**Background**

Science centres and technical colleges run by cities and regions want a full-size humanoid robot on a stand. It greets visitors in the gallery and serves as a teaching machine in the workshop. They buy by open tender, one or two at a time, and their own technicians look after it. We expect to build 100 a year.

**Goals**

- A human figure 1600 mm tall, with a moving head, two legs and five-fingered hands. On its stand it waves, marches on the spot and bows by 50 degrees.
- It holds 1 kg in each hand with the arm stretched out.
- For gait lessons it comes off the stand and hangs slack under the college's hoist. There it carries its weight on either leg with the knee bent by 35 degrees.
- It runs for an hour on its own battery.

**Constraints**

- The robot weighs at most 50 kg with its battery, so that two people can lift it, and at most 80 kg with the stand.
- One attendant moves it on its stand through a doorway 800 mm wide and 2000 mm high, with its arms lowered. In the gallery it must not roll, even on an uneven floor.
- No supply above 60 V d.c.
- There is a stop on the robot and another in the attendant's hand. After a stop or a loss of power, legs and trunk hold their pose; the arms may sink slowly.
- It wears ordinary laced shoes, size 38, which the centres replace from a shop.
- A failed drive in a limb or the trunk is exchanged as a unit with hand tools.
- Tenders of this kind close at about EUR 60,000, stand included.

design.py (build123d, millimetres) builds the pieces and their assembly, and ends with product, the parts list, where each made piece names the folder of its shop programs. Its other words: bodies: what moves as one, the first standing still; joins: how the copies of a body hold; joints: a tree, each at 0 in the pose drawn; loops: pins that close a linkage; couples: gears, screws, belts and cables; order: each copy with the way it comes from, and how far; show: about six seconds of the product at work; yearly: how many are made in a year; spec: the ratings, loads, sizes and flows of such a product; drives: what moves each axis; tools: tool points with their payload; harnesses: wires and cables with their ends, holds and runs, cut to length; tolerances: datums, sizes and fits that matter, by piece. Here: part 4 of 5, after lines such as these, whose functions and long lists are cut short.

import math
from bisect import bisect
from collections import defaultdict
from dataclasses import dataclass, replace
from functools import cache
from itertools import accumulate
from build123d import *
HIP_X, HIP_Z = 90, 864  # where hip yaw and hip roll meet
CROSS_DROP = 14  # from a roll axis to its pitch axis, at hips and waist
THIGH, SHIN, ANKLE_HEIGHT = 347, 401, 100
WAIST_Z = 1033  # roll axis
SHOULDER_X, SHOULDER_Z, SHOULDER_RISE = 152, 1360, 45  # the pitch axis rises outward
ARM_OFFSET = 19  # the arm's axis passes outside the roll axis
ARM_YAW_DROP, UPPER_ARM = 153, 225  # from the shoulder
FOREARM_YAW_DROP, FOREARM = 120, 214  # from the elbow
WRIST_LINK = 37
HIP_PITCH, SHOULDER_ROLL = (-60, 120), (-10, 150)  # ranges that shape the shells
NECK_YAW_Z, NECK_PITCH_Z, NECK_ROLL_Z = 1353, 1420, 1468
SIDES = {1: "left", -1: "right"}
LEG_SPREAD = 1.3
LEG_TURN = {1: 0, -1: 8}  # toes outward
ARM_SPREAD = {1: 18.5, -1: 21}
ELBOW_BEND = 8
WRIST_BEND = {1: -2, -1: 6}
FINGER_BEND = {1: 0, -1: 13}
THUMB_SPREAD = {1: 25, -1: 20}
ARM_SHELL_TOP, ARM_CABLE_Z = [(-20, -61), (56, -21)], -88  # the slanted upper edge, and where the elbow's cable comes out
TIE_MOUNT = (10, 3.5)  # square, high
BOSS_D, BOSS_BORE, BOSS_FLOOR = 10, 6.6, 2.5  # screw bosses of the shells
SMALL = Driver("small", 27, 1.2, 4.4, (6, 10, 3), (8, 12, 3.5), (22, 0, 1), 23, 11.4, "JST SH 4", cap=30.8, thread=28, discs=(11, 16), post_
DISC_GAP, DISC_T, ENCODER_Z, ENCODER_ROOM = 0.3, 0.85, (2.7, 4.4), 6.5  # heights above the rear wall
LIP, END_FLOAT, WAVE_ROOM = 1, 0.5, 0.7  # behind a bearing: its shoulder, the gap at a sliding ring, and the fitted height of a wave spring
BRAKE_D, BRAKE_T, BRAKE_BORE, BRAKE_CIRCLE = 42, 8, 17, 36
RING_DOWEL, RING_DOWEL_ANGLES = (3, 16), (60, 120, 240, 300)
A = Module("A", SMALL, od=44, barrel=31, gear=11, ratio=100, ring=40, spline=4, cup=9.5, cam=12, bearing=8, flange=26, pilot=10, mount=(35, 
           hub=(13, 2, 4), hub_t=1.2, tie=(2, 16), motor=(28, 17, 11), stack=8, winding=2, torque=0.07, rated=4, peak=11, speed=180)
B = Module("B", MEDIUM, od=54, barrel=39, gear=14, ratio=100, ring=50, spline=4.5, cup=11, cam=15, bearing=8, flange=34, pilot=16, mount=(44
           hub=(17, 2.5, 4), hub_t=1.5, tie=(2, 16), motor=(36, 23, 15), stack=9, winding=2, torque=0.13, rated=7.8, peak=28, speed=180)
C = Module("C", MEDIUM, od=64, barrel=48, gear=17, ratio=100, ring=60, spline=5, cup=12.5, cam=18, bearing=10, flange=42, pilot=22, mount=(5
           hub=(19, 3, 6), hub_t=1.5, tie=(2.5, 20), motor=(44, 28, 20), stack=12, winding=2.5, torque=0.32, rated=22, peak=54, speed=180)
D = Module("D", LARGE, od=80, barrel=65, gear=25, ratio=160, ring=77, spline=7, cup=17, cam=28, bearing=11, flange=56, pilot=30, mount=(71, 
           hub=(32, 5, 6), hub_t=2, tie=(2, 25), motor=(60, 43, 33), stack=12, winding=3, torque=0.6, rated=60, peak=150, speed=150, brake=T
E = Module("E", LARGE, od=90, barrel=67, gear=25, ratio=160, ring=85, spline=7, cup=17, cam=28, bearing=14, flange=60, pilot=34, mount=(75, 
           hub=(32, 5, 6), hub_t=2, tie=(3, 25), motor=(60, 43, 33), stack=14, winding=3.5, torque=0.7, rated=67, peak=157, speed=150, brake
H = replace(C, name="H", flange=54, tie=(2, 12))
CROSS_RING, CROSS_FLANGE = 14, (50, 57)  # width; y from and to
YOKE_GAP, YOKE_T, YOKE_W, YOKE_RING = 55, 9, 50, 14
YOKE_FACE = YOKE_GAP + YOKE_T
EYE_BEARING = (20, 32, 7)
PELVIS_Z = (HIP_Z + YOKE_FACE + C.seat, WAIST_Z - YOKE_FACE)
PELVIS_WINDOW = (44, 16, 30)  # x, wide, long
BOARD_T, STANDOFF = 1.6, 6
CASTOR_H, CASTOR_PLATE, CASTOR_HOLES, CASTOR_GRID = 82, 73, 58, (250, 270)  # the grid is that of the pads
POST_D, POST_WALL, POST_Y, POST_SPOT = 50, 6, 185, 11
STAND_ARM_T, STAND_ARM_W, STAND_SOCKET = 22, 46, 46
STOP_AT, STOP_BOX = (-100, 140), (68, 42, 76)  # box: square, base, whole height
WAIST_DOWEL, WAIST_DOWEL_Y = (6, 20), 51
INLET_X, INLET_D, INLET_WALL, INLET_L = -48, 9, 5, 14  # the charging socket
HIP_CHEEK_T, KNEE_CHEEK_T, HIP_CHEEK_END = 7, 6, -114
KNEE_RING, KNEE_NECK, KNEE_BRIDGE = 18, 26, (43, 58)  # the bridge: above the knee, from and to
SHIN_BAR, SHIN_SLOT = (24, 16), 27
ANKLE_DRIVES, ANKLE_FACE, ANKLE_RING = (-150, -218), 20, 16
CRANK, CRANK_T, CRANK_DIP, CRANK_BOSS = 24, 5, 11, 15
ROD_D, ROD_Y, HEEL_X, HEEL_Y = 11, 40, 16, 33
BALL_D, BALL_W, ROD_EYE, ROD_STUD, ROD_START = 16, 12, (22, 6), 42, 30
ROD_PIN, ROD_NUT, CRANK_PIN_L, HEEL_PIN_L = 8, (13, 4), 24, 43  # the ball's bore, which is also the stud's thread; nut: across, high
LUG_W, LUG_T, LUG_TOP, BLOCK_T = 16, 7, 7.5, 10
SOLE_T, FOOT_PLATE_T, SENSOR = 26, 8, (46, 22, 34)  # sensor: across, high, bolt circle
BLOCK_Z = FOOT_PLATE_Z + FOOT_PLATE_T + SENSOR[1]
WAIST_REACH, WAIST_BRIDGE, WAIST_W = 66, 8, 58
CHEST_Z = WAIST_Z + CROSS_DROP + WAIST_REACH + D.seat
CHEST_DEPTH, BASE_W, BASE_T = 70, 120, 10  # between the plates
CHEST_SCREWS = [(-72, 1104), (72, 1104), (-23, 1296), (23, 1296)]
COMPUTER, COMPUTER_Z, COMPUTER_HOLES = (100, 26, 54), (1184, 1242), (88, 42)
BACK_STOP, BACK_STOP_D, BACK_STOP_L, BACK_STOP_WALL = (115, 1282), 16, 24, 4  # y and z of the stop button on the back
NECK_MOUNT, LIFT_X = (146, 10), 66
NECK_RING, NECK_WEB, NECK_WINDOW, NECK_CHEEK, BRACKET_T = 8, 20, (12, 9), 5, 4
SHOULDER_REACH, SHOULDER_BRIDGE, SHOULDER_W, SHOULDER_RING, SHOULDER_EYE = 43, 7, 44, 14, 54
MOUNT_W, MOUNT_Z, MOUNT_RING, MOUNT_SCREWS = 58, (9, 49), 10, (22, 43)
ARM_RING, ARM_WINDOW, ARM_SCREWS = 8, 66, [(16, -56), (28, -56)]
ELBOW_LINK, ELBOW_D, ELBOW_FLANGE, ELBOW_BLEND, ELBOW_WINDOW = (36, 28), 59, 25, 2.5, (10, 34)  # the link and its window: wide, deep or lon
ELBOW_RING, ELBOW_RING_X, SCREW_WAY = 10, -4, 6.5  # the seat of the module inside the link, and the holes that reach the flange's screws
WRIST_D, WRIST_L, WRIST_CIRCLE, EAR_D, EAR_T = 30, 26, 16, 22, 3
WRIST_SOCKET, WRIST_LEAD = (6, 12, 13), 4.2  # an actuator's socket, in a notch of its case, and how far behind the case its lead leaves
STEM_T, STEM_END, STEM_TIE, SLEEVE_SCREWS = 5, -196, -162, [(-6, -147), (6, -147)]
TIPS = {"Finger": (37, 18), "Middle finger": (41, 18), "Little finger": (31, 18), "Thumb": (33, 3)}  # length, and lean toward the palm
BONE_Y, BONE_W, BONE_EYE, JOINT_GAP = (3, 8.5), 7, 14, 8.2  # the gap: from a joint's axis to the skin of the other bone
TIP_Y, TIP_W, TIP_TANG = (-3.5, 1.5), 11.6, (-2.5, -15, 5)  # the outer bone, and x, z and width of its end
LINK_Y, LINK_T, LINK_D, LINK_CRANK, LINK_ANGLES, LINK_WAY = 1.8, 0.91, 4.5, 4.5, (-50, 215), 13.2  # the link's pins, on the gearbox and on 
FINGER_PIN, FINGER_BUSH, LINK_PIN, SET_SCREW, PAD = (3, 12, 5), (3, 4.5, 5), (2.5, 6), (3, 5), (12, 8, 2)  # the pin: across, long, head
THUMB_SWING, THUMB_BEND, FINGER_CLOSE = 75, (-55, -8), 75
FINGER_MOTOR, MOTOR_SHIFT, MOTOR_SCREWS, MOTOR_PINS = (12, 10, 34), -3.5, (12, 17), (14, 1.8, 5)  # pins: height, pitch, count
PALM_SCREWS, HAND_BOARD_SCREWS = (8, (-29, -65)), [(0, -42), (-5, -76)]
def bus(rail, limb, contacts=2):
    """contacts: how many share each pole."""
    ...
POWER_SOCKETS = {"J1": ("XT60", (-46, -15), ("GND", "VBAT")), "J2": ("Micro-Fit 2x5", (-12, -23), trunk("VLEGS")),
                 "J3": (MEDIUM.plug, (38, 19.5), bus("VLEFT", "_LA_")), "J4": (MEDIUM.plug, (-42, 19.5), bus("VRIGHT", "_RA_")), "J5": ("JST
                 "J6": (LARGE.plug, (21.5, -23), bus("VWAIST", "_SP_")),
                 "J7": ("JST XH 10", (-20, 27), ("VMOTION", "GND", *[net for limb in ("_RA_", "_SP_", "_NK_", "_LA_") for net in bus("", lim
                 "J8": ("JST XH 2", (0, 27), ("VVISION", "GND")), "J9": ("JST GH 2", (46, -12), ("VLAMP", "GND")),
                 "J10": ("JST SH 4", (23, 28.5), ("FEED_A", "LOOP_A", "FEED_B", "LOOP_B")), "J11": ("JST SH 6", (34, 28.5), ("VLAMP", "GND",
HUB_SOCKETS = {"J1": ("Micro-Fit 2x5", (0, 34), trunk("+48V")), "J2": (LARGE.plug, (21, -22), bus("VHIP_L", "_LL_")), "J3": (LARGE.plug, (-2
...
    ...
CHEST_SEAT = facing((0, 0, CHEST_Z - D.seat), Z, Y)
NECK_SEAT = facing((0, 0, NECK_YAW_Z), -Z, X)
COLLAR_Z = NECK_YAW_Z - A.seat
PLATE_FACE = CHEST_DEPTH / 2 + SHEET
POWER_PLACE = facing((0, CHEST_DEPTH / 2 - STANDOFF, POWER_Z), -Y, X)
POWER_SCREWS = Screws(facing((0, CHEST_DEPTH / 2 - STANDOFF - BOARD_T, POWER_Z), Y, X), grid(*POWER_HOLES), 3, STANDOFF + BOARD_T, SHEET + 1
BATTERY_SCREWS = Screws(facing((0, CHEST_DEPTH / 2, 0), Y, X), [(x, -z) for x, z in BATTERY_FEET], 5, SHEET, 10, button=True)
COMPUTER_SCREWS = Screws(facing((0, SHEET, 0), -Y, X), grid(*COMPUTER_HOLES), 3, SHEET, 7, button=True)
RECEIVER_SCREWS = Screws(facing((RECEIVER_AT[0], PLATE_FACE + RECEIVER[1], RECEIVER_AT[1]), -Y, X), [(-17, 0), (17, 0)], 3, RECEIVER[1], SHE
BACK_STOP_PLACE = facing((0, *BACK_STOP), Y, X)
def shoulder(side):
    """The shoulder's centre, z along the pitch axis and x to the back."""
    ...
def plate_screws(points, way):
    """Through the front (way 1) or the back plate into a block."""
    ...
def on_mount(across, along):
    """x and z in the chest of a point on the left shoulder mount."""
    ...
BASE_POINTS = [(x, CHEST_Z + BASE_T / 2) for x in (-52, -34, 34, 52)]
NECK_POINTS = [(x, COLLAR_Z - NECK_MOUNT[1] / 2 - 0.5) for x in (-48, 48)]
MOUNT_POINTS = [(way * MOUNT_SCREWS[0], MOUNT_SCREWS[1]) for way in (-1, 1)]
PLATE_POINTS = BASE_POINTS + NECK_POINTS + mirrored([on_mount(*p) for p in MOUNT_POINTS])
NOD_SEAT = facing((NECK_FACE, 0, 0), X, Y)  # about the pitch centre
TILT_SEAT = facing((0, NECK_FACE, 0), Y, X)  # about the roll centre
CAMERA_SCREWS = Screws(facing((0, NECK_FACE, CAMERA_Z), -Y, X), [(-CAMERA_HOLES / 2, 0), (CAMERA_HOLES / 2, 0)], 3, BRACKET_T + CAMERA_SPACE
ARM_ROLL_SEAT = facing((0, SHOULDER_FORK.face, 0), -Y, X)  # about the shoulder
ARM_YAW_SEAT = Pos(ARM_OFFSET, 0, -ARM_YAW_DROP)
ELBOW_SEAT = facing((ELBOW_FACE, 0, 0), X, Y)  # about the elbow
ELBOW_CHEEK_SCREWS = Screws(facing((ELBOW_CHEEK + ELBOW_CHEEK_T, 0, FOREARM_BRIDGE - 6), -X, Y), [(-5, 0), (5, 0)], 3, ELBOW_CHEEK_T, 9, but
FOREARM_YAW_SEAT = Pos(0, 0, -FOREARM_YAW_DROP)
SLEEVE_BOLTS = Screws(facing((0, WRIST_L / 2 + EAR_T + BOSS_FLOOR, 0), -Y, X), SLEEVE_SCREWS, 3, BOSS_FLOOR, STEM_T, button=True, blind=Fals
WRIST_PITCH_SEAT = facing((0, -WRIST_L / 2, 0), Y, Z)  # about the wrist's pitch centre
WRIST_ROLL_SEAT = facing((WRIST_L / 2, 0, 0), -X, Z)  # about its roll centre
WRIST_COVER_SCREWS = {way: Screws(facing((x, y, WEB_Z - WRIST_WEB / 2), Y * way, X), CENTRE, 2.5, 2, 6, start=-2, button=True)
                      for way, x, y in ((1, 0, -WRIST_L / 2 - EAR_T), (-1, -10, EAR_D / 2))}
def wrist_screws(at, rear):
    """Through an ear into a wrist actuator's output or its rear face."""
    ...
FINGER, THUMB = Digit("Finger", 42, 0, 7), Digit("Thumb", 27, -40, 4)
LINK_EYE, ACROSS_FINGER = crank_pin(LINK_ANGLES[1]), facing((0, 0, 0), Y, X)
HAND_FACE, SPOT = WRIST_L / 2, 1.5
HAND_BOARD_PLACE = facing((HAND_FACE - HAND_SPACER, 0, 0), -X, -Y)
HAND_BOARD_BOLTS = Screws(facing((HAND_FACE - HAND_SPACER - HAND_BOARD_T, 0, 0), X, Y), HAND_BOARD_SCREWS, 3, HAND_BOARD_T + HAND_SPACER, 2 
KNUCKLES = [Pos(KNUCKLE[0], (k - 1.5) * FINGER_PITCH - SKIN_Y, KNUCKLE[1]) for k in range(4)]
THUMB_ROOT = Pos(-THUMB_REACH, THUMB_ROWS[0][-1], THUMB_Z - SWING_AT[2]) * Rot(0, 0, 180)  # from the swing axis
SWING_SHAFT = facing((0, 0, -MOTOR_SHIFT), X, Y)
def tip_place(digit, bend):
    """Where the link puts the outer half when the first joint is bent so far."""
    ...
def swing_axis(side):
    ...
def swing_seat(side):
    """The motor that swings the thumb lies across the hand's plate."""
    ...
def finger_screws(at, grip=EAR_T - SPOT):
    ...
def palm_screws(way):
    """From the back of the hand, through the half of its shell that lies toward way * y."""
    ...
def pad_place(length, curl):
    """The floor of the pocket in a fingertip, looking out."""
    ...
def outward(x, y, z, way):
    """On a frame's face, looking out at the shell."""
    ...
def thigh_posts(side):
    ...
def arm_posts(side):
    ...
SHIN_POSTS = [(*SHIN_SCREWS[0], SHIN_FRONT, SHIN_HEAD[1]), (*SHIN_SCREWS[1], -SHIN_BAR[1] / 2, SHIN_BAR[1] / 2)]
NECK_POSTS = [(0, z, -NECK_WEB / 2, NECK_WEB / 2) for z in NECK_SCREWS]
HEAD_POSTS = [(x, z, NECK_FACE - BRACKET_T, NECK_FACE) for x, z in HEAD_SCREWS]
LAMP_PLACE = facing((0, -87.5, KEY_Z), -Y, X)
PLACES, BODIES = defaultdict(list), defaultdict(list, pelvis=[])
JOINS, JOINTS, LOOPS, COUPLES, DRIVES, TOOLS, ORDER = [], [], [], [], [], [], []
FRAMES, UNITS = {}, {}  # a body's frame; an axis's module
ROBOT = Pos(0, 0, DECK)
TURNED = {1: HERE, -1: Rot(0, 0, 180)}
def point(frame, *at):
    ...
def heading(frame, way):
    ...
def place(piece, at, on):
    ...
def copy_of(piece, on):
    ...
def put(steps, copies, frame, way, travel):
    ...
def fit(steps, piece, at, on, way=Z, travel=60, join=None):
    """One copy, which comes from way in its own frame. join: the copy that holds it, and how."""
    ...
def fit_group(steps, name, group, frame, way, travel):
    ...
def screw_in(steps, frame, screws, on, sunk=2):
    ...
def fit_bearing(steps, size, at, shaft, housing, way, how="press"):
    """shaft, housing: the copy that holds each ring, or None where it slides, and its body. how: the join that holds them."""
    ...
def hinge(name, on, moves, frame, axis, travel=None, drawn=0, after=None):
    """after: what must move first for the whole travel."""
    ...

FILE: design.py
def build_module(m, axis, at, fixed, out, driven):
    """The module of an axis: its housing at that place on the body fixed, its output at out on the body driven. Gives its steps."""
    size, driver, spins = (C if m is H else m).name, m.driver, axis + " rotor"
    steps, rotor, motor = [], [], []
    flange, outer = place(f"Output flange {m.name}", out, driven), place(f"Output bearing {m.name}", at, fixed)
    put(steps, [flange, outer], at, Z, 0)
    fit(steps, f"Seal {m.name}", at * Pos(0, 0, 1), fixed, -Z, join=(outer, "press"))
    cup = fit(steps, f"Flexspline {size}", out, driven)
    tube = fit(steps, f"Output shaft {size}", out, driven)
    screw_in(steps, out, hub_screws(m), driven)
    fit(steps, f"Gear housing {m.name}", at, fixed, travel=80)
    if m is H:
        screw_in(steps, at, RIM_SCREWS, fixed, RIM_SCREWS.start)
    fit(steps, f"Circular spline {size}", at, fixed)
    shaft = fit(rotor, f"Rotor shaft {size}", at, spins)
    fit_bearing(rotor, driver.cam_bearing, at * Pos(0, 0, m.spline_z), (tube, driven), (shaft, spins), -Z, "glue")
    cam = fit(rotor, f"Wave generator {size}", at, spins, -Z, join=(shaft, "glue"))
    fit_group(steps, spins, rotor, at, Z, 70)
    housing = fit(motor, f"Motor housing {m.name}", at, fixed)
    if m.brake:
        wall, between = [], at * Pos(0, 0, m.gear_end)
        bulkhead = fit(wall, "Bulkhead", between, fixed, join=(housing, "glue"))
        fit(wall, "Rotor seal", between, fixed, -Z, join=(bulkhead, "press"))
        fit_group(steps, axis + " bulkhead", wall, at, Z, 70)
    magnets = fit(steps, f"Rotor {size}", at, spins, join=(shaft, "glue"))
    for x, y in polar(m.mount[0], RING_DOWEL_ANGLES) * m.pinned:
        fit(motor, "Ring dowel", at * Pos(x, y, m.spline_z + 1), fixed, -Z, join=(housing, "press"))
    fit(motor, f"Wave spring {driver.name}", at * Pos(0, 0, m.wall_end - LIP - WAVE_ROOM), fixed, -Z)
    fit_bearing(motor, driver.tail_bearing, at * Pos(0, 0, m.tail_z), (shaft, spins), (None, fixed), -Z, "glue")
    wired = []
    if m.brake:
        wired.append(place("Brake", at * Pos(0, 0, m.wall_z), fixed))
        disc = place("Brake disc", at * Pos(0, 0, m.wall_z - BRAKE_T + 1), spins)
        JOINS.append([disc, shaft, "glue"])
        put(motor, [wired[0], disc], at, -Z, 50)
        screw_in(motor, at, brake_screws(m.wall_z), fixed)
    wired.append(fit(motor, f"Stator {size}", at, fixed, -Z, join=(housing, "glue")))
    fit_group(steps, axis + " motor", motor, at, Z, 70)
    screw_in(steps, at, tie_screws(m), fixed)
    drive, rear = [wired[-1], magnets], at * Pos(0, 0, m.wall_end)
    fit(steps, f"Motor disc {driver.name}", rear * Pos(0, 0, DISC_GAP), spins, join=(shaft, "glue"))
    fit(steps, f"Output disc {driver.name}", rear * Pos(0, 0, 2 * DISC_GAP + DISC_T), driven, join=(tube, "glue"))
    wired.append(fit(steps, f"Encoder {driver.name}", rear, fixed))
    board = fit(steps, f"Driver board {driver.name}", at * Pos(0, 0, m.board_z), fixed)
    screw_in(steps, at, board_screws(m), fixed)
    JOINS.extend([part, board, "solder"] for part in wired)
    fit(steps, f"Module cap {driver.name}", rear, fixed)
    joint = next(j for j in JOINTS if j["name"] == axis)
    JOINTS.append({"name": spins, "type": "hinge", "on": fixed, "moves": spins, "at": point(at, 0, 0, m.wall_z), "axis": joint["axis"]})
    COUPLES.append({"follows": spins, "drive": axis, "ratio": -m.ratio if joint["on"] == fixed else m.ratio, "between": [cam, cup], "unit": True})
    DRIVES.append({"joint": axis, "by": drive, "rated": m.rated, "peak": m.peak, "speed": m.speed, "brake": m.brake})
    UNITS[axis] = {"size": m, "at": at, "out": out, "board": board, "fixed": fixed}
    return steps


def mount_module(steps, m, axis, at, fixed, out, driven, ring):
    """Builds a module, pushes it cap first through a link's ring and screws it fast."""
    fit_group(steps, axis + " module", build_module(m, axis, at, fixed, out, driven), at, -Z, 70)
    UNITS[axis]["mounted"] = screw_in(steps, HERE, mount_screws(m, at, ring), fixed)


def fit_cheek(steps, piece, frame, on, axis, screws):
    """A fork's far cheek goes with its bearing onto the trunnion of a module's cap."""
    unit, group = UNITS[axis], []
    cheek = fit(group, piece, frame, on)
    fit_bearing(group, unit["size"].driver.cheek_bearing, unit["at"] * Pos(0, 0, unit["size"].cheek_z), (None, unit["fixed"]), (cheek, on), -Z)
    fit_group(steps, axis + " cheek", group, unit["at"], Z, 12)
    screw_in(steps, frame, screws, on)


def fit_board(steps, piece, at, frame, screws, on):
    spacers = [place("Spacer 6", frame * screws.at * Pos(x, y, BOARD_T), on) for x, y in screws.points]
    put(steps, spacers, frame * screws.at, -Z, 20)
    fit(steps, piece, frame * at, on, Z, 30)
    screw_in(steps, frame, screws, on, 15)


def fit_shells(pieces, frame, on, posts, window=None):
    """A front shell with bonded inserts, and the back shell that is screwed to it through the frame."""
    group = []
    shell = fit(group, pieces[0], frame, on)
    for x, z, ahead, _ in posts:
        fit(group, "Insert", frame * outward(x, ahead, z, -1), on, join=(shell, "glue"))
    if window:
        fit(group, window, frame, on, -Y, join=(shell, "glue"))
    fit_group(ORDER, on + " shell", group, frame, -Y, 120)
    fit(ORDER, pieces[1], frame, on, Y, 70)
    for x, z, ahead, behind in posts:
        screw_in(ORDER, frame, Screws(outward(x, behind + BOSS_FLOOR, z, 1), CENTRE, 3, behind + BOSS_FLOOR - ahead, 8.2, blind=False), on)


def build_stand():
    fit(ORDER, "Stand plate", ROBOT, "pelvis")
    for at in CASTORS:
        parts = [place(piece, ROBOT * at, "pelvis") for piece in ("Castor", "Castor wheel", "Castor dial", "Castor pad")]
        JOINS.append([parts[-1], parts[0], "glue"])
        put(ORDER, parts, ROBOT, -Z, 30)
        screw_in(ORDER, ROBOT, castor_screws(at), "pelvis", CASTOR_H)
    post = ROBOT * Pos(0, POST_Y)
    fit(ORDER, "Post foot", post, "pelvis")
    tube = fit(ORDER, "Post", post, "pelvis")
    screw_in(ORDER, post, clamp_screws("Post foot"), "pelvis")
    screw_in(ORDER, post, FOOT_SCREWS, "pelvis")
    fit(ORDER, "Stand arm", post, "pelvis")
    screw_in(ORDER, post, clamp_screws("Stand arm"), "pelvis")
    JOINS.extend([piece + "-1", tube, "clamp"] for piece in CLAMP_Z)
    fit(ORDER, "Post plug", post * Pos(0, 0, PELVIS_Z[0]), "pelvis", join=("Stand arm-1", "press"))
    stop = ROBOT * Pos(*STOP_AT)
    sender = [place("Stop base", stop, "pelvis"), place("Stop lid", stop, "pelvis"), place("Stop button", stop * Pos(0, 0, STOP_BOX[2]), "pelvis")]
    put(ORDER, sender, stop, Z, 40)
    JOINS.append([sender[0], "Stand plate-1", "rests"])


def build_pelvis():
    FRAMES["pelvis"] = ROBOT
    group = []
    frame = fit(group, "Pelvis frame", ROBOT, "pelvis")
    fit(group, "Waist dowel", ROBOT * Pos(0, WAIST_DOWEL_Y, PELVIS_Z[1] + YOKE_T - WAIST_DOWEL[1]), "pelvis", join=(frame, "press"))
    fit(group, "Charging socket", ROBOT * INLET_PLACE, "pelvis")
    fit(group, "Socket nut", ROBOT * INLET_PLACE * facing((0, 0, -INLET_WALL), -Z, X), "pelvis", travel=INLET_L)
    fit_group(ORDER, "pelvis frame", group, ROBOT, Z, 60)
    screw_in(ORDER, ROBOT, ARM_BOLTS, "pelvis", STAND_ARM_T)
    fit_board(ORDER, "Hub board", HUB_PLACE, ROBOT, HUB_SCREWS, "pelvis")


def build_gimbal(steps, name, yoke, holder, cross, on, pieces):
    """Roll module, cross and eye, in a yoke that is already there. pieces: cross, eye and the eye's cap, if it has one."""
    mount_module(steps, E, name + " roll", yoke * ROLL_SEAT, holder, cross * ROLL_SEAT, on, YOKE_RING)
    ring, group = fit(steps, pieces[0], cross, on, -Y, 10), []
    screw_in(steps, cross, output_screws(E, ROLL_SEAT, CROSS_FLANGE[1] - CROSS_FLANGE[0]), on)
    eye = fit(group, pieces[1], yoke, holder)
    fit_bearing(group, EYE_BEARING, yoke * EYE_SEAT, (ring, on), (eye, holder), -Z)
    for cap in pieces[2:]:
        fit(group, cap, yoke, holder, -Y, 10)
        screw_in(group, yoke, CAP_SCREWS, holder)
    fit_group(steps, name + " eye", group, yoke, -Y, 30)
    screw_in(steps, yoke, EYE_SCREWS, holder)


def build_foot(steps, name, ankle, shin_frame):
    cross_body, foot = name + " ankle cross", name + " foot"
    group = []
    fit(group, "Foot sensor", ankle, foot)
    fit(group, "Foot plate", ankle, foot, -Z)
    screw_in(group, ankle, SOLE_SCREWS, foot)
    fit(group, "Last", ankle * Pos(0, 0, -ANKLE_HEIGHT), foot)
    screw_in(group, ankle, LAST_SCREWS, foot)
    joint = []
    block = fit(joint, "Ankle block", ankle, foot)
    fit(joint, "Heel pin", ankle * facing((-HEEL_PIN_L / 2, HEEL_Y, 0), X, Y), foot, join=(block, "press"))
    for way in (1, -1):
        fit(joint, "Bush", ankle * facing((0, way * LUG_Y, 0), Y * way, X), foot, -Z * way, 15, join=(block, "press"))
    cross = fit(joint, "Ankle cross", ankle, cross_body)
    for way in (1, -1):
        fit(joint, "Roll pin", ankle * facing((0, way * 10, 0), Y * way, X), cross_body, -Z * way, join=(cross, "press"))
    for way in (1, -1):
        fit(joint, "Bush", ankle * facing((way, 0, 0), X * way, Y), cross_body, join=(cross, "press"))
    fit_group(group, name + " ankle", joint, ankle, Z, 60)
    screw_in(group, ankle, BLOCK_SCREWS, foot)
    fit_group(steps, foot, group, ankle, -Z, 40)
    fit(steps, "Pitch pin", ankle * facing((-SHIN_BAR[0] / 2, 0, 0), X, Y), name + " shin", join=(shin_frame, "press"))


def build_push_rod(steps, name, level, knee, z, way, crank_at):
    crank, rod, foot = f"{name} {level} crank", f"{name} {level} rod", name + " foot"
    top, heel = rod_points(z, way)
    along, group = (top - heel).normalized(), []
    fit(group, f"Push rod {level}", knee * facing(heel + along * ROD_START, along, Y.cross(along)), rod)
    for centre, stud, pin, on in ((top, -along, Y, crank), (heel, along, X, foot)):
        at, end = knee * facing(centre, stud, pin.cross(stud)), []
        put(end, [place("Rod end", at, rod), place("Rod ball", knee * facing(centre, pin, Z), on)], at, Z, 0)
        fit(end, "Jam nut", at * Pos(0, 0, ROD_START - ROD_NUT[1]), rod)
        fit_group(group, f"{rod} end at {on}", end, at, -Z, 20)
    fit(steps, "Heel spacer", knee * facing((way * LUG_W / 2, HEEL_Y, -SHIN), X * way, Y), foot, Z, 20)
    fit_group(steps, rod, group, knee, X * way, 40)
    pin = crank_at * facing((0, -CRANK, ANKLE_FACE - ROD_Y - BALL_W / 2 + END_FLOAT + CRANK_PIN_L), -Z, X)
    fit(steps, "Crank pin", pin, crank, join=(copy_of("Crank", crank), "press"))
    screw_in(steps, pin, *pin_screws(CRANK_PIN_L), crank)
    screw_in(steps, knee * facing((-way * HEEL_PIN_L / 2, HEEL_Y, -SHIN), X * way, Y), *pin_screws(HEEL_PIN_L), foot)
    JOINTS.append({"name": rod, "type": "ball", "on": crank, "moves": rod, "at": point(knee, *top), "axis": heading(knee, along), "range": [-60, 60]})  # about the pin; across it the rod end leans only 25
    LOOPS.append({"between": [rod, foot], "type": "ball", "at": point(knee, *heel), "axis": heading(knee, X)})


def build_leg(side):
    name = SIDES[side]
    yoke_body, cross_body, thigh, shin = (f"{name} {link}" for link in ("hip yoke", "hip cross", "thigh", "shin"))
    socket = ROBOT * Pos(side * HIP_X, 0, HIP_Z)
    yoke = socket * Rot(0, 0, side * LEG_TURN[side])
    cross = yoke * Rot(0, -side * LEG_SPREAD, 0)
    hip = cross * Pos(0, 0, -CROSS_DROP)
    knee = hip * Pos(0, 0, -THIGH)
    ankle, turned = knee * Pos(0, 0, -SHIN), hip * TURNED[side]
    lifted = {name + " hip pitch": 60}  # the foot is off the stand's plate
    hinge(name + " hip yaw", "pelvis", yoke_body, yoke, Z * side, (-45, 45), LEG_TURN[side])
    hinge(name + " hip roll", yoke_body, cross_body, cross, -Y * side, (-20, 90), LEG_SPREAD, {SIDES[-side] + " hip roll": 25, name + " shoulder roll": 70})
    hinge(name + " hip pitch", cross_body, thigh, hip, -X, HIP_PITCH, after={name + " hip yaw": 45 - LEG_TURN[side], name + " hip roll": -7, SIDES[-side] + " hip roll": 25})  # turned out, the thigh passes the pelvis in front and the post behind
    hinge(name + " knee", thigh, shin, knee, X, (0, 140), after=lifted)
    hinge(name + " ankle pitch", shin, name + " ankle cross", ankle, X, (-20, 45), after=lifted)
    hinge(name + " ankle roll", name + " ankle cross", name + " foot", ankle, Y * side, (-20, 20), after=lifted)

    steps = build_module(H, name + " hip yaw", socket * YAW_SEAT, "pelvis", yoke * YAW_SEAT, yoke_body)
    fit(steps, "Yoke", yoke, yoke_body, -Z)
    screw_in(steps, yoke, output_screws(C, YAW_SEAT, YOKE_T), yoke_body)
    build_gimbal(steps, name + " hip", yoke, yoke_body, cross, cross_body, ("Hip cross", "Yoke eye"))
    mount_module(steps, E, name + " hip pitch", turned * PITCH_SEAT, cross_body, turned * PITCH_SEAT, thigh, CROSS_RING)
    for piece, way in (("Hip cowl outer", 1), ("Hip cowl inner", -1)):
        fit(steps, piece, turned, cross_body, X * way, 45)
        screw_in(steps, turned, cowl_screw(way), cross_body, 30)
    fit(steps, "Thigh frame " + name, turned, thigh, X)
    screw_in(steps, turned, output_screws(E, PITCH_SEAT, HIP_CHEEK_T), thigh)
    fit_cheek(steps, "Hip cheek " + name, turned, thigh, name + " hip pitch", HIP_CHEEK_SCREWS)
    fit_group(ORDER, thigh, steps, yoke, -Z, 70)
    screw_in(ORDER, socket, mount_screws(H, YAW_SEAT, PELVIS_T), "pelvis")

    calf, knee_seat = [], knee * TURNED[side] * KNEE_SEAT
    frame = fit(calf, "Shin frame", knee, shin)
    fit(calf, "Knee ring", knee, shin)
    screw_in(calf, knee, KNEE_RING_SCREWS, shin)
    mount_module(calf, D, name + " knee", knee_seat, shin, knee_seat, thigh, KNEE_RING)
    build_foot(calf, name, ankle, frame)
    for level, z, way in zip(("upper", "lower"), ANKLE_DRIVES, (-side, side)):
        crank, seat = f"{name} {level} crank", knee * ankle_seat(z, way)
        crank_at = seat * Rot(0, 0, -way * CRANK_DIP)
        hinge(crank, shin, crank, seat, Z * way)
        mount_module(calf, C, crank, seat, shin, crank_at, crank, ANKLE_RING)
        axis, other, lever = ("pitch", "roll", HEEL_Y / CRANK) if level == "upper" else ("roll", "pitch", HEEL_X / CRANK)
        DRIVES[-1].update({"joint": f"{name} ankle {axis}", "with": f"{name} ankle {other}", "rated": int(C.rated * lever), "peak": int(C.peak * lever), "speed": int(C.speed / lever)})
        fit(calf, "Crank", crank_at, crank, -Z, 4)
        screw_in(calf, crank_at, CRANK_SCREWS, crank)
    for level, z, way in zip(("upper", "lower"), ANKLE_DRIVES, (-side, side)):
        build_push_rod(calf, name, level, knee, z, way, UNITS[f"{name} {level} crank"]["out"])
    ORDER.append({"group": shin, "steps": calf})
    ORDER.append({"put": ["@" + shin], "path": [heading(turned, X * 3), heading(hip, -Y * 150)]})
    screw_in(ORDER, HERE, output_screws(D, knee_seat, KNEE_CHEEK_T), thigh)
    fit_cheek(ORDER, "Knee cheek", turned, thigh, name + " knee", KNEE_CHEEK_SCREWS)


def build_trunk():
    yoke = ROBOT * Pos(0, 0, WAIST_Z) * Rot(0, 180, 0)
    fork = yoke * Pos(0, 0, -CROSS_DROP)
    hinge("waist roll", "pelvis", "waist cross", ROBOT * Pos(0, 0, WAIST_Z), Y, (-15, 15))
    hinge("waist pitch", "waist cross", "waist fork", ROBOT * Pos(0, 0, WAIST_Z + CROSS_DROP), X, (-10, 60))
    hinge("waist yaw", "waist fork", "chest", ROBOT * Pos(0, 0, CHEST_Z - D.seat), Z, (-120, 120))
    hinge("neck yaw", "chest", "neck post", ROBOT * Pos(0, 0, NECK_YAW_Z), Z, (-80, 80))
    fit(ORDER, "Waist yoke", yoke, "pelvis", -Z)
    screw_in(ORDER, ROBOT, WAIST_BOLTS, "pelvis")
    build_gimbal(ORDER, "waist", yoke, "pelvis", yoke, "waist cross", ("Cross", "Waist plate", "Waist cap"))
    mount_module(ORDER, E, "waist pitch", fork * PITCH_SEAT, "waist cross", fork * PITCH_SEAT, "waist fork", CROSS_RING)
    group = build_module(D, "waist yaw", ROBOT * CHEST_SEAT, "chest", fork * WAIST_FORK.base_seat, "waist fork")
    fit(group, "Waist fork", fork, "waist fork")
    screw_in(group, fork, output_screws(D, WAIST_FORK.base_seat, WAIST_BRIDGE), "waist fork")
    fit_group(ORDER, "waist yaw module", group, fork, X, 100)
    screw_in(ORDER, fork, output_screws(E, PITCH_SEAT, WAIST_FORK.cheek), "waist fork")
    fit_cheek(ORDER, "Waist cheek", fork, "waist fork", "waist pitch", WAIST_FORK.screws)
    for seat in GUARD_SEATS:
        fit(ORDER, "Cable guard", fork * seat, "waist fork", X, 20)
        screw_in(ORDER, fork, guard_screws(seat), "waist fork")
    fit(ORDER, "Chest base", ROBOT, "chest")
    screw_in(ORDER, ROBOT, mount_screws(D, CHEST_SEAT, BASE_T), "chest")
    fit(ORDER, "Back plate", ROBOT, "chest", Y)
    screw_in(ORDER, ROBOT, plate_screws(BASE_POINTS, -1), "chest")
    fit(ORDER, "Stop receiver", ROBOT, "chest", Y)
    screw_in(ORDER, ROBOT, RECEIVER_SCREWS, "chest")
    fit_board(ORDER, "Power board", POWER_PLACE, ROBOT, POWER_SCREWS, "chest")
    group = []
    mount = fit(group, "Neck mount", ROBOT, "chest")
    mount_module(group, A, "neck yaw", ROBOT * NECK_SEAT, "chest", ROBOT * NECK_SEAT, "neck post", NECK_MOUNT[1])
    put(group, [place("Lifting eye", ROBOT * Pos(side * LIFT_X, 0, COLLAR_Z), "chest") for side in SIDES], ROBOT, Z, 20)
    fit_group(ORDER, mount, group, ROBOT, -Y, 80)
    screw_in(ORDER, ROBOT, plate_screws(NECK_POINTS, -1), "chest")


def close_chest():
    fit(ORDER, "Battery", ROBOT, "chest", Y)
    screw_in(ORDER, ROBOT, BATTERY_SCREWS, "chest")
    group = []
    fit(group, "Front plate", ROBOT, "chest")
    for piece, z in zip(("Motion computer", "Vision computer"), COMPUTER_Z):
        at = ROBOT * Pos(0, -PLATE_FACE, z)
        fit(group, piece, at, "chest", -Y)
        screw_in(group, at, COMPUTER_SCREWS, "chest")
    fit_group(ORDER, "computers", group, ROBOT, -Y, 60)
    screw_in(ORDER, ROBOT, plate_screws(PLATE_POINTS, 1), "chest")


def build_neck():
    post, nod, tilt = ROBOT * NECK_SEAT, ROBOT * Pos(0, 0, NECK_PITCH_Z), ROBOT * Pos(0, 0, NECK_ROLL_Z)
    hinge("neck pitch", "neck post", "neck", nod, X, (-35, 35))
    hinge("neck roll", "neck", "head", tilt, Y, (-25, 25))
    fit(ORDER, "Neck post", post, "neck post", -Z)
    screw_in(ORDER, post, output_screws(A, HERE, BRACKET_T), "neck post")
    mount_module(ORDER, A, "neck pitch", nod * NOD_SEAT, "neck post", nod * NOD_SEAT, "neck", NECK_RING)
    fit(ORDER, "Neck bracket", nod, "neck", -X, 15)
    screw_in(ORDER, nod, output_screws(A, NOD_SEAT, NECK_CHEEK), "neck")
    mount_module(ORDER, A, "neck roll", tilt * TILT_SEAT, "neck", tilt * TILT_SEAT, "head", NECK_RING)
    fit(ORDER, "Head plate", tilt, "head", -Y)
    screw_in(ORDER, tilt, output_screws(A, TILT_SEAT, BRACKET_T), "head")
    put(ORDER, [place("Spacer 30", tilt * CAMERA_SCREWS.at * Pos(x, y, BRACKET_T), "head") for x, y in CAMERA_SCREWS.points], tilt, -Y, 40)
    fit(ORDER, "Camera", tilt, "head", -Y)
    screw_in(ORDER, tilt, CAMERA_SCREWS, "head")


def fit_wrist_actuator(steps, axis, at, fixed, out, driven, way):
    parts = [place("Wrist actuator", at, fixed), place("Wrist output", out, driven)]
    put(steps, parts, at, way, 40)
    screw_in(steps, HERE, wrist_screws(at, True), fixed)
    DRIVES.append({"joint": axis, "by": parts, "rated": 1.6, "peak": 3.5, "speed": 180})
    UNITS[axis] = {"at": at, "case": parts[0]}


def build_fingertip(steps, name, piece, joint, bone):
    tip, group = name + " tip", []
    hinge(tip, name, tip, joint, Y)
    outer = fit(group, "Tip bone", joint, tip)
    fit(group, "Finger bush", joint * facing(Y * TIP_Y[0], Y, X), tip, join=(outer, "press"))
    fit(group, "Link pin", joint * facing(LINK_EYE + Y * (BONE_Y[0] - 0.2 - LINK_PIN[1]), Y, X), tip, join=(outer, "press"))
    cover = fit(group, piece, joint, tip, -Z, 30, join=(outer, "glue"))
    fit(group, "Finger pad", joint * pad_place(*TIPS[piece]), tip, join=(cover, "glue"))
    fit_group(steps, tip, group, joint, -Y, 25)
    fit(steps, "Knuckle pin", joint * facing(Y * (TIP_Y[0] - 0.1), -Y, X), name, travel=20, join=(bone, "press"))
    LOOPS.append({"between": [name + " link", tip], "at": point(joint, *(LINK_EYE + Y * (LINK_Y + LINK_T / 2))), "axis": heading(joint, Y)})


def gear_motor(kind, joint, at, on, out, driven):
    parts = [place(kind + " motor", at, on), place(kind + " shaft", out, driven)]
    DRIVES.append({"joint": joint, "by": parts, "rated": 0.25, "peak": 0.6, "speed": 90})
    return parts


def fit_set_screw(steps, shaft, on):
    fit(steps, "Grub", shaft * Pos(0, sum(BONE_Y) / 2, 1), on, travel=10)


def build_digit(name, digit, tip, on, root, bend, travel, opened):
    """A finger or thumb on its worm gear motor. opened: the digits opposite, which it would pinch against. Gives its steps and the motor."""
    at, joint, steps = root * Rot(0, bend, 0), tip_place(digit, bend), []
    hinge(name, on, name, at, Y, travel, bend, opened)
    parts = gear_motor(digit.name, name, root, on, at, name)
    put(steps, parts, at, Z, 0)
    link = root * facing(digit.anchor + Y * LINK_Y, Y, (joint * Pos(LINK_EYE)).position - digit.anchor)
    hinge(name + " link", on, name + " link", link, Z)
    fit(steps, digit.name + " link", link, name + " link")
    bone = fit(steps, digit.name + " bone", at, name, Y, 25)
    fit_set_screw(steps, at, name)
    fit(steps, digit.name + " sleeve", at, name, -Z, digit.phalanx + 10, join=(bone, "glue"))
    build_fingertip(steps, name, tip, root * joint, bone)
    return steps, parts[0]


def build_thumb(side, frame):
    """Carrier, ball and two joints: a group that goes on the swing motor's shaft, and is plugged into the board."""
    name = SIDES[side]
    base, root, steps = name + " thumb base", frame * swing_axis(side) * THUMB_ROOT, []
    hinge(name + " thumb swing", name + " hand", base, frame * swing_axis(side), Z * side, (0, THUMB_SWING))
    carrier = fit(steps, "Thumb carrier", root, base)
    digit, _ = build_digit(name + " thumb", THUMB, "Thumb", base, root, -THUMB_SPREAD[side], THUMB_BEND, {f"{name} {finger} finger": -FINGER_BEND[side] for finger in ("index", "middle")})
    fit_group(steps, name + " thumb", digit, root, -Z, 45)
    screw_in(steps, root, finger_screws(HERE, EAR_T), base)
    fit(steps, "Thumb ball", root, base, X, 35, join=(carrier, "glue"))
    return steps


def build_hand(side, link, frame):
    name = SIDES[side]
    hand, base, steps, motors = name + " hand", name + " thumb base", [], []
    plate = fit(steps, "Hand plate", frame, hand)
    fingers = [("index", "Finger"), ("middle", "Middle finger"), ("ring", "Finger"), ("little", "Little finger")]
    for root, (finger, tip) in zip(KNUCKLES, fingers[::side]):
        digit, motor = build_digit(f"{name} {finger} finger", FINGER, tip, hand, frame * root, FINGER_BEND[side], (0, FINGER_CLOSE), {name + " thumb swing": THUMB_SWING})
        fit_group(steps, f"{name} {finger} finger", digit, frame, -X, 40)
        screw_in(steps, frame, finger_screws(root), hand)
        motors.append(motor)
    shaft = frame * swing_axis(side) * SWING_SHAFT
    swing = gear_motor("Swing", name + " thumb swing", frame * swing_seat(side), hand, shaft, base)
    put(steps, swing, frame, -X, 30)
    screw_in(steps, frame, finger_screws(swing_seat(side)), hand)
    put(steps, [place("Spacer 13", frame * facing((HAND_FACE, y, z), -X, Y), hand) for y, z in HAND_BOARD_SCREWS], frame, -X, 30)
    board = fit(steps, "Hand board", frame * HAND_BOARD_PLACE, hand, Z, 30)
    screw_in(steps, frame, HAND_BOARD_BOLTS, hand)
    JOINS.extend([motor, board, "solder"] for motor in (*motors, swing[0]))
    steps += [{"group": base, "steps": build_thumb(side, frame)}, {"put": ["@" + base], "path": [heading(frame, Z * 6), heading(frame, -X * 40)]}]
    fit_set_screw(steps, shaft, base)
    fit_group(ORDER, hand, steps, frame, X, 60)
    screw_in(ORDER, frame, wrist_screws(WRIST_ROLL_SEAT, False), hand)
    TOOLS.append({"on": plate, "at": point(frame, -20, 0, -100), "payload_kg": 1})

def cover_hand(side):
    name = SIDES[side]
    link, hand, stem = name + " wrist link", name + " hand", name + " wrist frame"
    for piece, way in (("Wrist cover", 1), ("Wrist cable cover", -1)):
        fit(ORDER, piece, FRAMES[link], link, -Y * way, 30)
        screw_in(ORDER, FRAMES[link], WRIST_COVER_SCREWS[way], link, 4)
    for piece, way in ((f"Palm {name}", side), (f"Hand side {name}", -side)):
        fit(ORDER, piece, FRAMES[hand], hand, Y * way, 70)
        screw_in(ORDER, FRAMES[hand], palm_screws(way), hand, 6)
    elbow = FRAMES[name + " forearm"]
    fit(ORDER, "Wrist sleeve outer", elbow, stem, X, 30)
    fit(ORDER, "Wrist sleeve inner", elbow, stem, -X, 30)
    screw_in(ORDER, elbow, SLEEVE_BOLTS, stem)


def build_arm(side):
    name = SIDES[side]
    fork_body, upper, elbow_link, forearm, stem, link = (f"{name} {part}" for part in ("shoulder fork", "upper arm", "elbow link", "forearm", "wrist frame", "wrist link"))
    fork = ROBOT * shoulder(side)
    arm = ROBOT * Pos(side * SHOULDER_X, 0, SHOULDER_Z) * Rot(0, -side * ARM_SPREAD[side], 0)
    turned = arm * TURNED[side]
    straight = turned * Pos(ARM_OFFSET, 0, -UPPER_ARM)
    elbow = straight * Rot(-side * ELBOW_BEND, 0, 0)
    wrist = elbow * Pos(0, 0, -FOREARM)
    bent = wrist * Rot(0, WRIST_BEND[side], 0)
    hinge(name + " shoulder pitch", "chest", fork_body, fork, -Z * side, (-60, 170), after={name + " shoulder roll": 70})  # spread, the arm passes the head
    hinge(name + " shoulder roll", fork_body, upper, arm, -Y * side, SHOULDER_ROLL, ARM_SPREAD[side], {name + " elbow": 80})  # bent, the arm passes the hip
    hinge(name + " arm yaw", upper, elbow_link, turned * ARM_YAW_SEAT, Z * side, (-90, 90))
    hinge(name + " elbow", elbow_link, forearm, elbow, -X * side, (0, 135), ELBOW_BEND)
    hinge(name + " forearm yaw", forearm, stem, elbow * FOREARM_YAW_SEAT, Z * side, (-90, 90))
    hinge(name + " wrist pitch", stem, link, bent, Y, (-45, 45), WRIST_BEND[side])
    hinge(name + " wrist roll", link, name + " hand", bent * Pos(0, 0, -WRIST_LINK), -X * side, (-45, 45))

    seat, group = fork * SHOULDER_FORK.base_seat, []
    fit(group, "Shoulder mount", seat, "chest")
    mount_module(group, C, name + " shoulder pitch", seat, "chest", seat, fork_body, MOUNT_RING)
    fit_group(ORDER, name + " shoulder mount", group, ROBOT, -Y, 80)
    screw_in(ORDER, ROBOT, plate_screws([(side * x, z) for x, z in (on_mount(*p) for p in MOUNT_POINTS)], -1), "chest")
    fit(ORDER, "Shoulder fork", fork, fork_body)
    screw_in(ORDER, HERE, output_screws(C, seat, SHOULDER_BRIDGE), fork_body)
    group = []
    fit(group, "Upper arm", turned, upper)
    mount_module(group, B, name + " arm yaw", turned * ARM_YAW_SEAT, upper, turned * ARM_YAW_SEAT, elbow_link, ARM_RING)
    mount_module(group, C, name + " shoulder roll", arm * ARM_ROLL_SEAT, upper, fork * SHOULDER_FORK.held_seat, fork_body, SHOULDER_RING)
    fit_group(ORDER, upper, group, arm, -Y, 80)
    screw_in(ORDER, fork, output_screws(C, SHOULDER_FORK.held_seat, SHOULDER_FORK.cheek), fork_body)
    fit_cheek(ORDER, "Shoulder eye", fork, fork_body, name + " shoulder roll", SHOULDER_FORK.screws)
    fit(ORDER, "Elbow link", turned * ARM_YAW_SEAT, elbow_link, -Z)
    screw_in(ORDER, turned, output_screws(B, ARM_YAW_SEAT, ELBOW_FLANGE), elbow_link)
    mount_module(ORDER, B, name + " elbow", straight * ELBOW_SEAT, elbow_link, elbow * ELBOW_SEAT, forearm, ELBOW_RING)
    group = []
    fit(group, "Forearm", elbow, forearm)
    mount_module(group, A, name + " forearm yaw", elbow * FOREARM_YAW_SEAT, forearm, elbow * FOREARM_YAW_SEAT, stem, ARM_RING)
    fit_group(ORDER, forearm, group, elbow, -X, 60)
    screw_in(ORDER, elbow, output_screws(B, ELBOW_SEAT, BRACKET_T), forearm)
    fit_cheek(ORDER, "Elbow cheek", elbow, forearm, name + " elbow", ELBOW_CHEEK_SCREWS)
    fit(ORDER, "Wrist frame", elbow, stem, -Z)
    screw_in(ORDER, elbow, output_screws(A, FOREARM_YAW_SEAT, BRACKET_T), stem)
    fit_wrist_actuator(ORDER, name + " wrist pitch", wrist * WRIST_PITCH_SEAT, stem, bent * WRIST_PITCH_SEAT, link, -Z)
    fit(ORDER, "Wrist link", bent, link, -Y, 40)
    screw_in(ORDER, bent, wrist_screws(WRIST_PITCH_SEAT, False), link)
    hand = FRAMES[name + " hand"]
    fit_wrist_actuator(ORDER, name + " wrist roll", hand * WRIST_ROLL_SEAT, link, hand * WRIST_ROLL_SEAT, name + " hand", -Z)
    build_hand(side, link, hand)


def dress():
    fit(ORDER, "Apron", ROBOT, "pelvis", -Y)
    screw_in(ORDER, ROBOT, APRON_SCREWS, "pelvis")
    fit(ORDER, "Pelvis front", ROBOT, "pelvis", -Y, 100)
    screw_in(ORDER, ROBOT, BRIEF_SCREWS, "pelvis")
    fit(ORDER, "Pelvis back", ROBOT, "pelvis", Y, 70)
    screw_in(ORDER, ROBOT, SEAT_SCREWS, "pelvis")
    group = []
    shell = fit(group, "Chest front", ROBOT, "chest")
    window = fit(group, "Chest window", ROBOT, "chest", -Y, join=(shell, "glue"))
    fit(group, "Power button", ROBOT * LAMP_PLACE, "chest", join=(window, "glue"))
    fit_group(ORDER, "chest shell", group, ROBOT, -Y, 100)
    screw_in(ORDER, ROBOT, shell_screws(CHEST_SCREWS, -PLATE_FACE, 1), "chest")
    group = []
    fit(group, "Chest back", ROBOT, "chest")
    fit(group, "Back stop button", ROBOT * BACK_STOP_PLACE, "chest")
    fit(group, "Back stop nut", ROBOT * BACK_STOP_PLACE * facing((0, 0, -BACK_STOP_WALL), -Z, X), "chest")
    fit_group(ORDER, "back shell", group, ROBOT, Y, 130)
    screw_in(ORDER, ROBOT, shell_screws(CHEST_SCREWS, PLATE_FACE, -1), "chest")
    fit_shells(("Neck front", "Neck back"), ROBOT, "neck post", NECK_POSTS)
    fit_shells(("Visor frame", "Skull"), ROBOT, "head", HEAD_POSTS, "Visor")
    for side, name in SIDES.items():
        cover_hand(side)
        fit_shells((f"Arm front {name}", f"Arm back {name}"), FRAMES[name + " upper arm"], name + " upper arm", arm_posts(side))
        fit_shells((f"Thigh front {name}", f"Thigh back {name}"), FRAMES[name + " thigh"], name + " thigh", thigh_posts(side))
        fit_shells(("Shin front", "Shin back"), FRAMES[name + " shin"], name + " shin", SHIN_POSTS)
        sole = FRAMES[name + " foot"] * Pos(0, 0, -ANKLE_HEIGHT)
        shoe = [place(piece, sole, name + " foot") for piece in ("Sneaker sole", "Sneaker upper", "Sneaker tongue", "Sneaker lace")]
        ORDER.append({"put": shoe, "in_place": "tied"})  # pulled over the last and laced


build_stand()
build_pelvis()
for each in SIDES:
    build_leg(each)
build_trunk()
build_neck()
for each in SIDES:
    build_arm(each)


# ---- Wiring
# The 48 V rails carry the pack's own voltage, 36 V empty to 48 V full; a brake chopper holds them under the 50 V of the smallest plugs. The chest's button switches the pack's protection board.
# Battery rail: from the pack (25 A fuse, AWG10) to the power board. The 4 A charger comes in at the pelvis, and reaches it by the trunk, a diode and a 5 A fuse.
# Drive rail: behind two switches in series on the power board, each held on by its own loop through the button on the back and the radio stop, whose sender stands on the plate.
#   A stop halts the drives, and 0.3 s later the rail opens. Then the brakes of hips, knees and waist close, and arms and neck sink slowly, their motors working into the chopper's resistors.
# Each fuse is slow, and no larger than the wires and contacts behind it. It bears its whole chain at rated torque and top speed, or any one joint at its peak, for the second that a full stroke takes.
#   each arm, 6 A: shoulder pitch, shoulder roll, arm yaw, elbow; from the elbow's board, 1 A: forearm yaw, two wrist actuators, hand board (6 V, six gear motors and their potentiometers; the thumb's own by a lead)
#   neck, 1 A: yaw, pitch, roll. Waist yaw, 10 A. Trunk to the hub, 20 A; the motion computer keeps the sum of all drives within the trunk's and the pack's fuse
#   from the hub: waist roll and pitch, 10 A; for each leg hip roll, hip pitch and knee, 12 A; hip yaw and two calf modules, 6 A; from the lower calf's board, 1 A: foot sensor
# Each module's driver board feeds its motor, brake and dual encoder through their pins; one bundle of 48 V, ground and a twisted CAN pair leads from module to module.
#   The brakes are wound for the empty pack's 36 V, and the board pulses them down to that.
# Each CAN bus is one line with 120 ohms at both ends: computer to each hand, to neck roll and to waist pitch, and in each leg knee to foot by way of the hub, which is the gateway.
#   The terminator's solder link is closed on the boards of the knees, waist pitch and neck roll.
# 12 V, 5 A, from the power board: motion computer and vision computer with their fans (3 A fuse each), and the button's lamp, the stop receiver and the loops (0.5 A fuse). The camera takes 5 V from the vision computer.
HARNESSES = []
BUS, BRANCH, WIDE_BUS = bus("+48V", "", 1), bus("VBRANCH", "", 1), bus("+48V", "")
THUMB_LEADS = ("A5", "B5", "+3V3", "POT5", "GND")
COLOURS = ("red", "black", "white", "blue", "yellow", "green", "orange", "violet", "grey", "brown")
SIGNAL, PAIR = ("AWG28 PTFE", 0.05), ("2x0.08 PTFE twisted pair, robot cable", 1.4)
HEAVY = [("AWG18 PTFE flex", 6)] * 4 + [SIGNAL] * 2
STOUT = [("AWG20 PTFE flex", 5)] * 4 + [SIGNAL] * 2
MIDDLING = [("AWG22 silicone", 3)] * 4 + [SIGNAL] * 2
SLIM = [("AWG24 PTFE flex", 3)] * 4 + [SIGNAL] * 2
FINE = [("AWG28 PTFE flex", 1)] * 2 + [SIGNAL] * 2
CONTACTS = {"Micro-Fit": {"amps": 7}, "XT60": {"mm2": 5.5}}  # the crimp contacts for AWG18, and the solder cups for AWG10
TETHER = ("2x0.75 silicone cable", 5.4)
# Kinds and diameters of power cables, for runs that lie still or bend gently; where a joint twists a run, its wires lie loose in the braid
QUADS = {size: (f"4x{mm2} PTFE twisted quad, robot cable", d) for size, mm2, d in (("AWG24", 0.25, 2.4), ("AWG22", 0.34, 2.8), ("AWG20", 0.5, 3.3), ("AWG18", 0.85, 4.1))}
FOUR_CORE = ("4x0.08 PTFE robot cable", 2.4)
FREE_LENGTHS = {
    "hip yaw": [150], "hip roll": [135, 92, 115], "hip pitch": [110, 130], "left knee": [150, 155, 162], "right knee": [150, 155, 160], "calf": [335, 135, 238, 108], "lower calf": [85], "left foot": [161, 145], "right foot": [146, 145],
    "shoulder pitch": [70], "shoulder roll": [170, 65], "arm yaw": [90, 46], "elbow": [40, 200, 84], "forearm yaw": [80, 41], "wrist pitch": [144, 48], "wrist roll": [67], "hand": [37], "thumb": [45],
    "battery": [85], "trunk": [255, 230, 120], "waist yaw": [125], "waist roll": [75, 140, 120], "waist pitch": [120, 125], "neck yaw": [75], "neck pitch": [185], "neck roll": [85],
    "camera": [70, 315], "motion computer": [150], "vision computer": [150], "network": [100], "status lamp": [215], "main switch": [195],
    "stop button": [150], "stop receiver": [105], "inlet": [85], "charging lead": [170, 210, 465], "charger cable": [535],
}


def contacts(plug):
    return CONTACTS.get(plug.split()[0], {})


def on_board(board, ref, nets=BUS, **more):
    return {"board": board, "ref": ref, **more}, nets


def on_module(axis, ref, **more):
    driver = UNITS[axis]["size"].driver
    return on_board(UNITS[axis]["board"], ref, BRANCH if ref == "J6" else BUS if driver is SMALL else WIDE_BUS, keyed="both sockets are one bus", **contacts(driver.plug), **more)


def on_power(ref, **more):
    plug, _, nets = POWER_SOCKETS[ref]
    return on_board("Power board-1", ref, nets, keyed="by the cable's reach", **contacts(plug), **more)


def on_hub(ref):
    plug, _, nets = HUB_SOCKETS[ref]
    return on_board("Hub board-1", ref, nets, keyed="by a label", **contacts(plug))


def on_unit(copy, plug, frame, at, out, row, nets=None, **more):
    return {"on": copy, "by": plug, "at": point(frame, *at), "out": heading(frame, out), "row": heading(frame, row), **contacts(plug), **more}, nets


def led(frame, *points, side=1):
    return [point(frame, side * x, y, z) for x, y, z in points]


def tied(copy, frame, at, along, side=1):
    return {"tie": copy, "at": led(frame, at, side=side)[0], "along": heading(frame, Vector(side * along[0], *along[1:]).normalized())}


def mounted(copy, frame, at, normal, along, d, side=1, piece="Tie mount", under=None, comes=(Z, 6)):
    """A cable d across, tied to a mount that is stuck on that copy. under: a cover that goes on after it."""
    at, normal, along = (Vector(side * x, y, z) for x, y, z in (at, normal, along))
    seat = frame * facing(at, normal, along)
    mount = fit(ORDER, piece, seat, next(on for on, names in BODIES.items() if copy in names), *comes, join=(copy, "glue"))
    if under:
        ORDER.insert([step.get("put") for step in ORDER].index([under]), ORDER.pop())
    return tied(mount, seat, (0, 0, TIE_MOUNT[1] + d / 2 + 0.1), (1, 0, 0))


def on_yoke(copy, frame, angle, way, d, side=1):
    out = Vector(math.cos(math.radians(angle)), 0, math.sin(math.radians(angle)))
    return mounted(copy, frame, out * E.od / 2 + Y * (CROSS_FLANGE[1] + E.seat + YOKE_RING / 2), out, Y * way, d, side, "Tie mount ring")


def on_post(out, z, d):
    return mounted("Post-1", ROBOT, out * POST_D / 2 + Vector(0, POST_Y, z), out, -Z, d, piece="Tie mount post")


def in_pelvis(side, way, d):
    return mounted("Pelvis frame-1", ROBOT, (PELVIS_WINDOW[0] + PELVIS_WINDOW[1] / 2, -3.5, PELVIS_MID), -X, Z * way, d, side, under="Hub board-1", comes=(X * way, 30))


def cable(name, start, way, end, wires, after="Battery-1", cover="braid", jacket=None, quad=False):
    """A harness of one cable, pin to pin, along points and holds. jacket: kind and diameter of a sheathed cable. quad: its four power wires are one twisted cable."""
    lengths = iter(FREE_LENGTHS.get(name) or FREE_LENGTHS.get(name.split(" ", 1)[-1], ()))
    holds, run = {}, ["a", next(lengths, 0)]
    for stop in way:
        if isinstance(stop, dict):
            holds[f"h{len(holds) + 1}"] = stop
        run += [f"h{len(holds)}", next(lengths, 0)] if isinstance(stop, dict) else [stop]
    nets = [a if a == b else f"{a}>{b}" for a, b in zip(start[1] or end[1], end[1] or start[1])]
    lays = {}
    for pin, (net, (size, amps), colour) in enumerate(zip(nets, wires, COLOURS), 1):
        lay = jacket or (PAIR if "CAN" in net else QUADS[size.split()[0]] if quad else None)
        lays.setdefault(lay, []).append((net, str(pin), size, "black" if net == "GND" else "red" if amps > 0.1 else colour, amps))
    HARNESSES.append({"name": name, "after": after, "ends": {"a": start[0], "b": end[0]}, "holds": holds, "runs": [[*run, "b"] if jacket else {"via": [*run, "b"], "cover": cover}],
                      "wires": [[net, f"a.{pin}", f"b.{pin}", f"{size} {colour}", amps] for net, pin, size, colour, amps in lays.pop(None, ())],
                      "cables": [{"kind": kind, "d": d, "from": "a", "to": "b", "cores": [[net, pin, pin, f"{colour} {size.split()[0]}", amps] for net, pin, size, colour, amps in cores]}
                                 for (kind, d), cores in lays.items()]})


def through_shaft(axis, ref):
    """From a module's socket over in a bow, and out through its hollow shaft."""
    m, way = UNITS[axis]["size"], 1 if ref == "J1" else -1
    top, bow = (m.board_z + 8, 6) if m is A else (m.board_z + 11, 7.5)
    middle = way * m.driver.sockets / 4
    return led(UNITS[axis]["at"], (0, middle + way * bow, top + 1.7 * bow), (0, middle, top + 2.7 * bow), (0.6 * bow, middle - way * bow, top + 1.7 * bow),
               (0, 0, m.board_z + 3), (0, 0, m.seat), (0, 0, 2))


def wire_leg(side):
    name = SIDES[side]
    yoke, hip, knee, ankle = (FRAMES[f"{name} {link}"] for link in ("hip yoke", "thigh", "shin", "foot"))
    bracket, thigh, shin = copy_of("Yoke", name + " hip yoke"), copy_of("Thigh frame " + name, name + " thigh"), copy_of("Shin frame", name + " shin")
    cable(name + " hip yaw", on_hub("J4" if side > 0 else "J5"), led(ROBOT, (27, -17, 924), (41, -2, 932), (42, 8, 960), (56, 8, 982), (72, 7, 1003), (86, 7, 1003), side=side),
          on_module(name + " hip yaw", "J1"), MIDDLING, quad=True)
    cable(name + " hip roll", on_hub("J2" if side > 0 else "J3"),
          [*led(ROBOT, (22, 8, 905), (34, -12, 893), (52, -8, 912), side=side), mounted(bracket, yoke, (-YOKE_W / 2, 30, YOKE_FACE - TIE_MOUNT[0] / 2), -X, Y, 6.1, side),
           *led(yoke, (-42, 65, 32), side=side), on_yoke(bracket, yoke, 165, 1, 6.1, side), *led(yoke, (-38, 147, 12), (-12, 163, 11), side=side)],
          on_module(name + " hip roll", "J2"), HEAVY, quad=True)
    cable(name + " hip pitch", on_module(name + " hip roll", "J1"),
          [*led(yoke, (-10, 162, -14), (-36, 147, -20), side=side), on_yoke(bracket, yoke, 208, -1, 5.1, side), *led(yoke, (-50, 60, -26), (-64, 30, -15), (-64, 6, -5), side=side)],
          on_module(name + " hip pitch", "J2"), HEAVY)
    cable(name + " knee", on_module(name + " hip pitch", "J1"),
          [*led(hip, (-62, 3, -22), (-56, 9, -55), (-32, 16, -85), side=side), tied(thigh, hip, (0, 17.6, -108), (0.6, 0, -1), side), *led(hip, (7, 19, -140), (31, 19, -185), side=side),
           tied(thigh, hip, (31.5, 5, -234), (-0.11, 0, -1), side), *led(knee, (36, 5, 68), (60, 4, 48), (67, 1, 20), side=side)], on_module(name + " knee", "J1"), HEAVY)
    cable(name + " calf", on_module(name + " hip yaw", "J2"),
          [*led(yoke, (10, -7, 140), (42, -5, 124), (70, 0, 70), (80, 0, 0), (62, 0, -60), side=side), tied(thigh, hip, (43.4, 0, -106), (0, 0, -1), side),
           tied(thigh, hip, (32.2, -4, -226), (-0.11, 0, -1), side), *led(knee, (37, -5, 68), (62, -13, 40), (66, -13, -5), (41, -4, -50), side=side),
           tied(shin, knee, (23.4, -4, -82), (0, 0, -1), side), *led(knee, (23, -24, -110), (14, -47, -128), (8, -54, -143), side=side)], on_module(name + " upper crank", "J1"), MIDDLING, quad=True)
    cable(name + " lower calf", on_module(name + " upper crank", "J2"), led(knee, (-7, -54, -162), (-7, -54, -206), side=side), on_module(name + " lower crank", "J1"), SLIM, quad=True)
    cable(name + " foot", on_module(name + " lower crank", "J6"),
          [*led(knee, (8, -52, -228), (12, -32, -265), side=side), tied(shin, knee, (13.4, 0, -345), (0, 0, -1), side), *led(ankle, (15, -14, 26), (14, -34, 0), (6, -46, -32), (1, -40, -53), side=side)],
          on_unit(copy_of("Foot sensor", name + " foot"), "lead", ankle, (0, -SENSOR[0] / 2, BLOCK_Z - SENSOR[1] / 2), -Y, Z, pitch=1), FINE, jacket=FOUR_CORE)


def wire_arm(side):
    name = SIDES[side]
    fork, arm, link, elbow, hand = (FRAMES[f"{name} {part}"] for part in ("shoulder fork", "upper arm", "elbow link", "forearm", "hand"))
    rear, fore = ("J1", "J2")[::side]
    pitch, roll = UNITS[name + " wrist pitch"], UNITS[name + " wrist roll"]
    cable(name + " shoulder pitch", on_power("J3" if side > 0 else "J4"), led(ROBOT, (41, 4, 1254), (58, 3, 1265), side=side), on_module(name + " shoulder pitch", "J1"), SLIM, quad=True)
    cable(name + " shoulder roll", on_module(name + " shoulder pitch", "J2", fitted_in_place=True),
          [*through_shaft(name + " shoulder pitch", "J2"), *led(fork, (-10, 0, -34.4), (-26.7, 2 * side, -29), (-33, 9 * side, -27)),
           mounted(copy_of("Shoulder eye", name + " shoulder fork"), fork, (SHOULDER_FORK.far - SHOULDER_FORK.eye_t, 17 * side, -21), -X, (0, side, 1.4), 3.3),
           *led(fork, (-41, 21 * side, -9), (-49, 12 * side, 2))], on_module(name + " shoulder roll", "J1"), SLIM)
    cable(name + " arm yaw", on_module(name + " shoulder roll", "J2"),
          [*led(arm, (6, -40, -13), (24, -30, -26), (37, -13, -42), side=side), mounted(copy_of("Upper arm", name + " upper arm"), arm, (39.5, -SHOULDER_RING / 2, -62), -Y, -Z, 4.4, side),
           *led(arm, (30, -13, -78), side=side)],
          on_module(name + " arm yaw", fore), SLIM, quad=True)
    cable(name + " elbow", on_module(name + " arm yaw", rear),
          [*led(arm, (11, 11, -77), side=side), tied(copy_of("Upper arm", name + " upper arm"), arm, (-4, SHOULDER_RING / 2 + 2.4, ARM_CABLE_Z + 6), (-1, 0, -1), side),
           *led(arm, (-40, 14, -110), (-68, 16, -148), (-42, 8, -182), side=side),
           mounted(copy_of("Elbow link", name + " elbow link"), link, (0, ELBOW_WINDOW[0] / 2, -28), -Y, X, 4.4, comes=(X, 40)), *led(link, (30, 0, -32), (48, 2, -52))],
          on_module(name + " elbow", "J1"), SLIM, quad=True)
    cable(name + " forearm yaw", on_module(name + " elbow", "J6"),
          [*led(elbow, (41, 3 * side, -11), (41, 18 * side, -22), (28, 16 * side, -31)), tied(copy_of("Forearm", name + " forearm"), elbow, (14, 11 * side, -38), (-1, 0, -0.6)),
           *led(elbow, (2, 9 * side, -50))],
          on_module(name + " forearm yaw", rear), FINE)
    stem = name + " wrist frame"
    tie = mounted(copy_of("Wrist frame", stem), elbow, (0, WRIST_L / 2 + EAR_T - STEM_T, STEM_TIE), -Y, -Z, 2.5)
    sockets, leads = ([on_unit(unit["case"], plug, unit["at"], *place) for unit in (pitch, roll)]
                      for plug, *place in (("JST SH 4", WRIST_SOCKET, X, Z), ("lead", (0, 0, WRIST_L + WRIST_LEAD), -X, Y, BUS)))
    for end, _ in leads:
        end["pitch"] = 0.9
    cable(name + " wrist pitch", on_module(name + " forearm yaw", fore, fitted_in_place=True), [*through_shaft(name + " forearm yaw", fore), tie], sockets[0], FINE)
    cable(name + " wrist roll", leads[0], led(FRAMES[name + " wrist link"], (0, 16.8, -14)), sockets[1], FINE, cover="twisted")
    board, thumb = copy_of("Hand board", name + " hand"), FRAMES[name + " thumb base"] * THUMB_ROOT
    cable(name + " hand", leads[1], led(hand, (-17.5, 0, -14), (-15, 0, -23)), on_board(board, "J1"), FINE, cover="twisted")
    cable(name + " thumb", on_unit(copy_of("Thumb motor", name + " thumb base"), "lead", thumb, (-FINGER_MOTOR[1] / 2 + 0.2, MOTOR_SHIFT, FINGER_MOTOR[2] - 4), -X, Z, pitch=0.6),
          led(hand, (0, -side * 26, -35), (6, -side * 21, -34), (3, -side * 14, -33)), on_board(board, "J8" if side > 0 else "J9", THUMB_LEADS, keyed="by the lead's reach"),
          [("AWG32 PTFE flex", 0.4)] * 2 + [("AWG32 PTFE flex", 0.01)] * 3, cover="twisted")
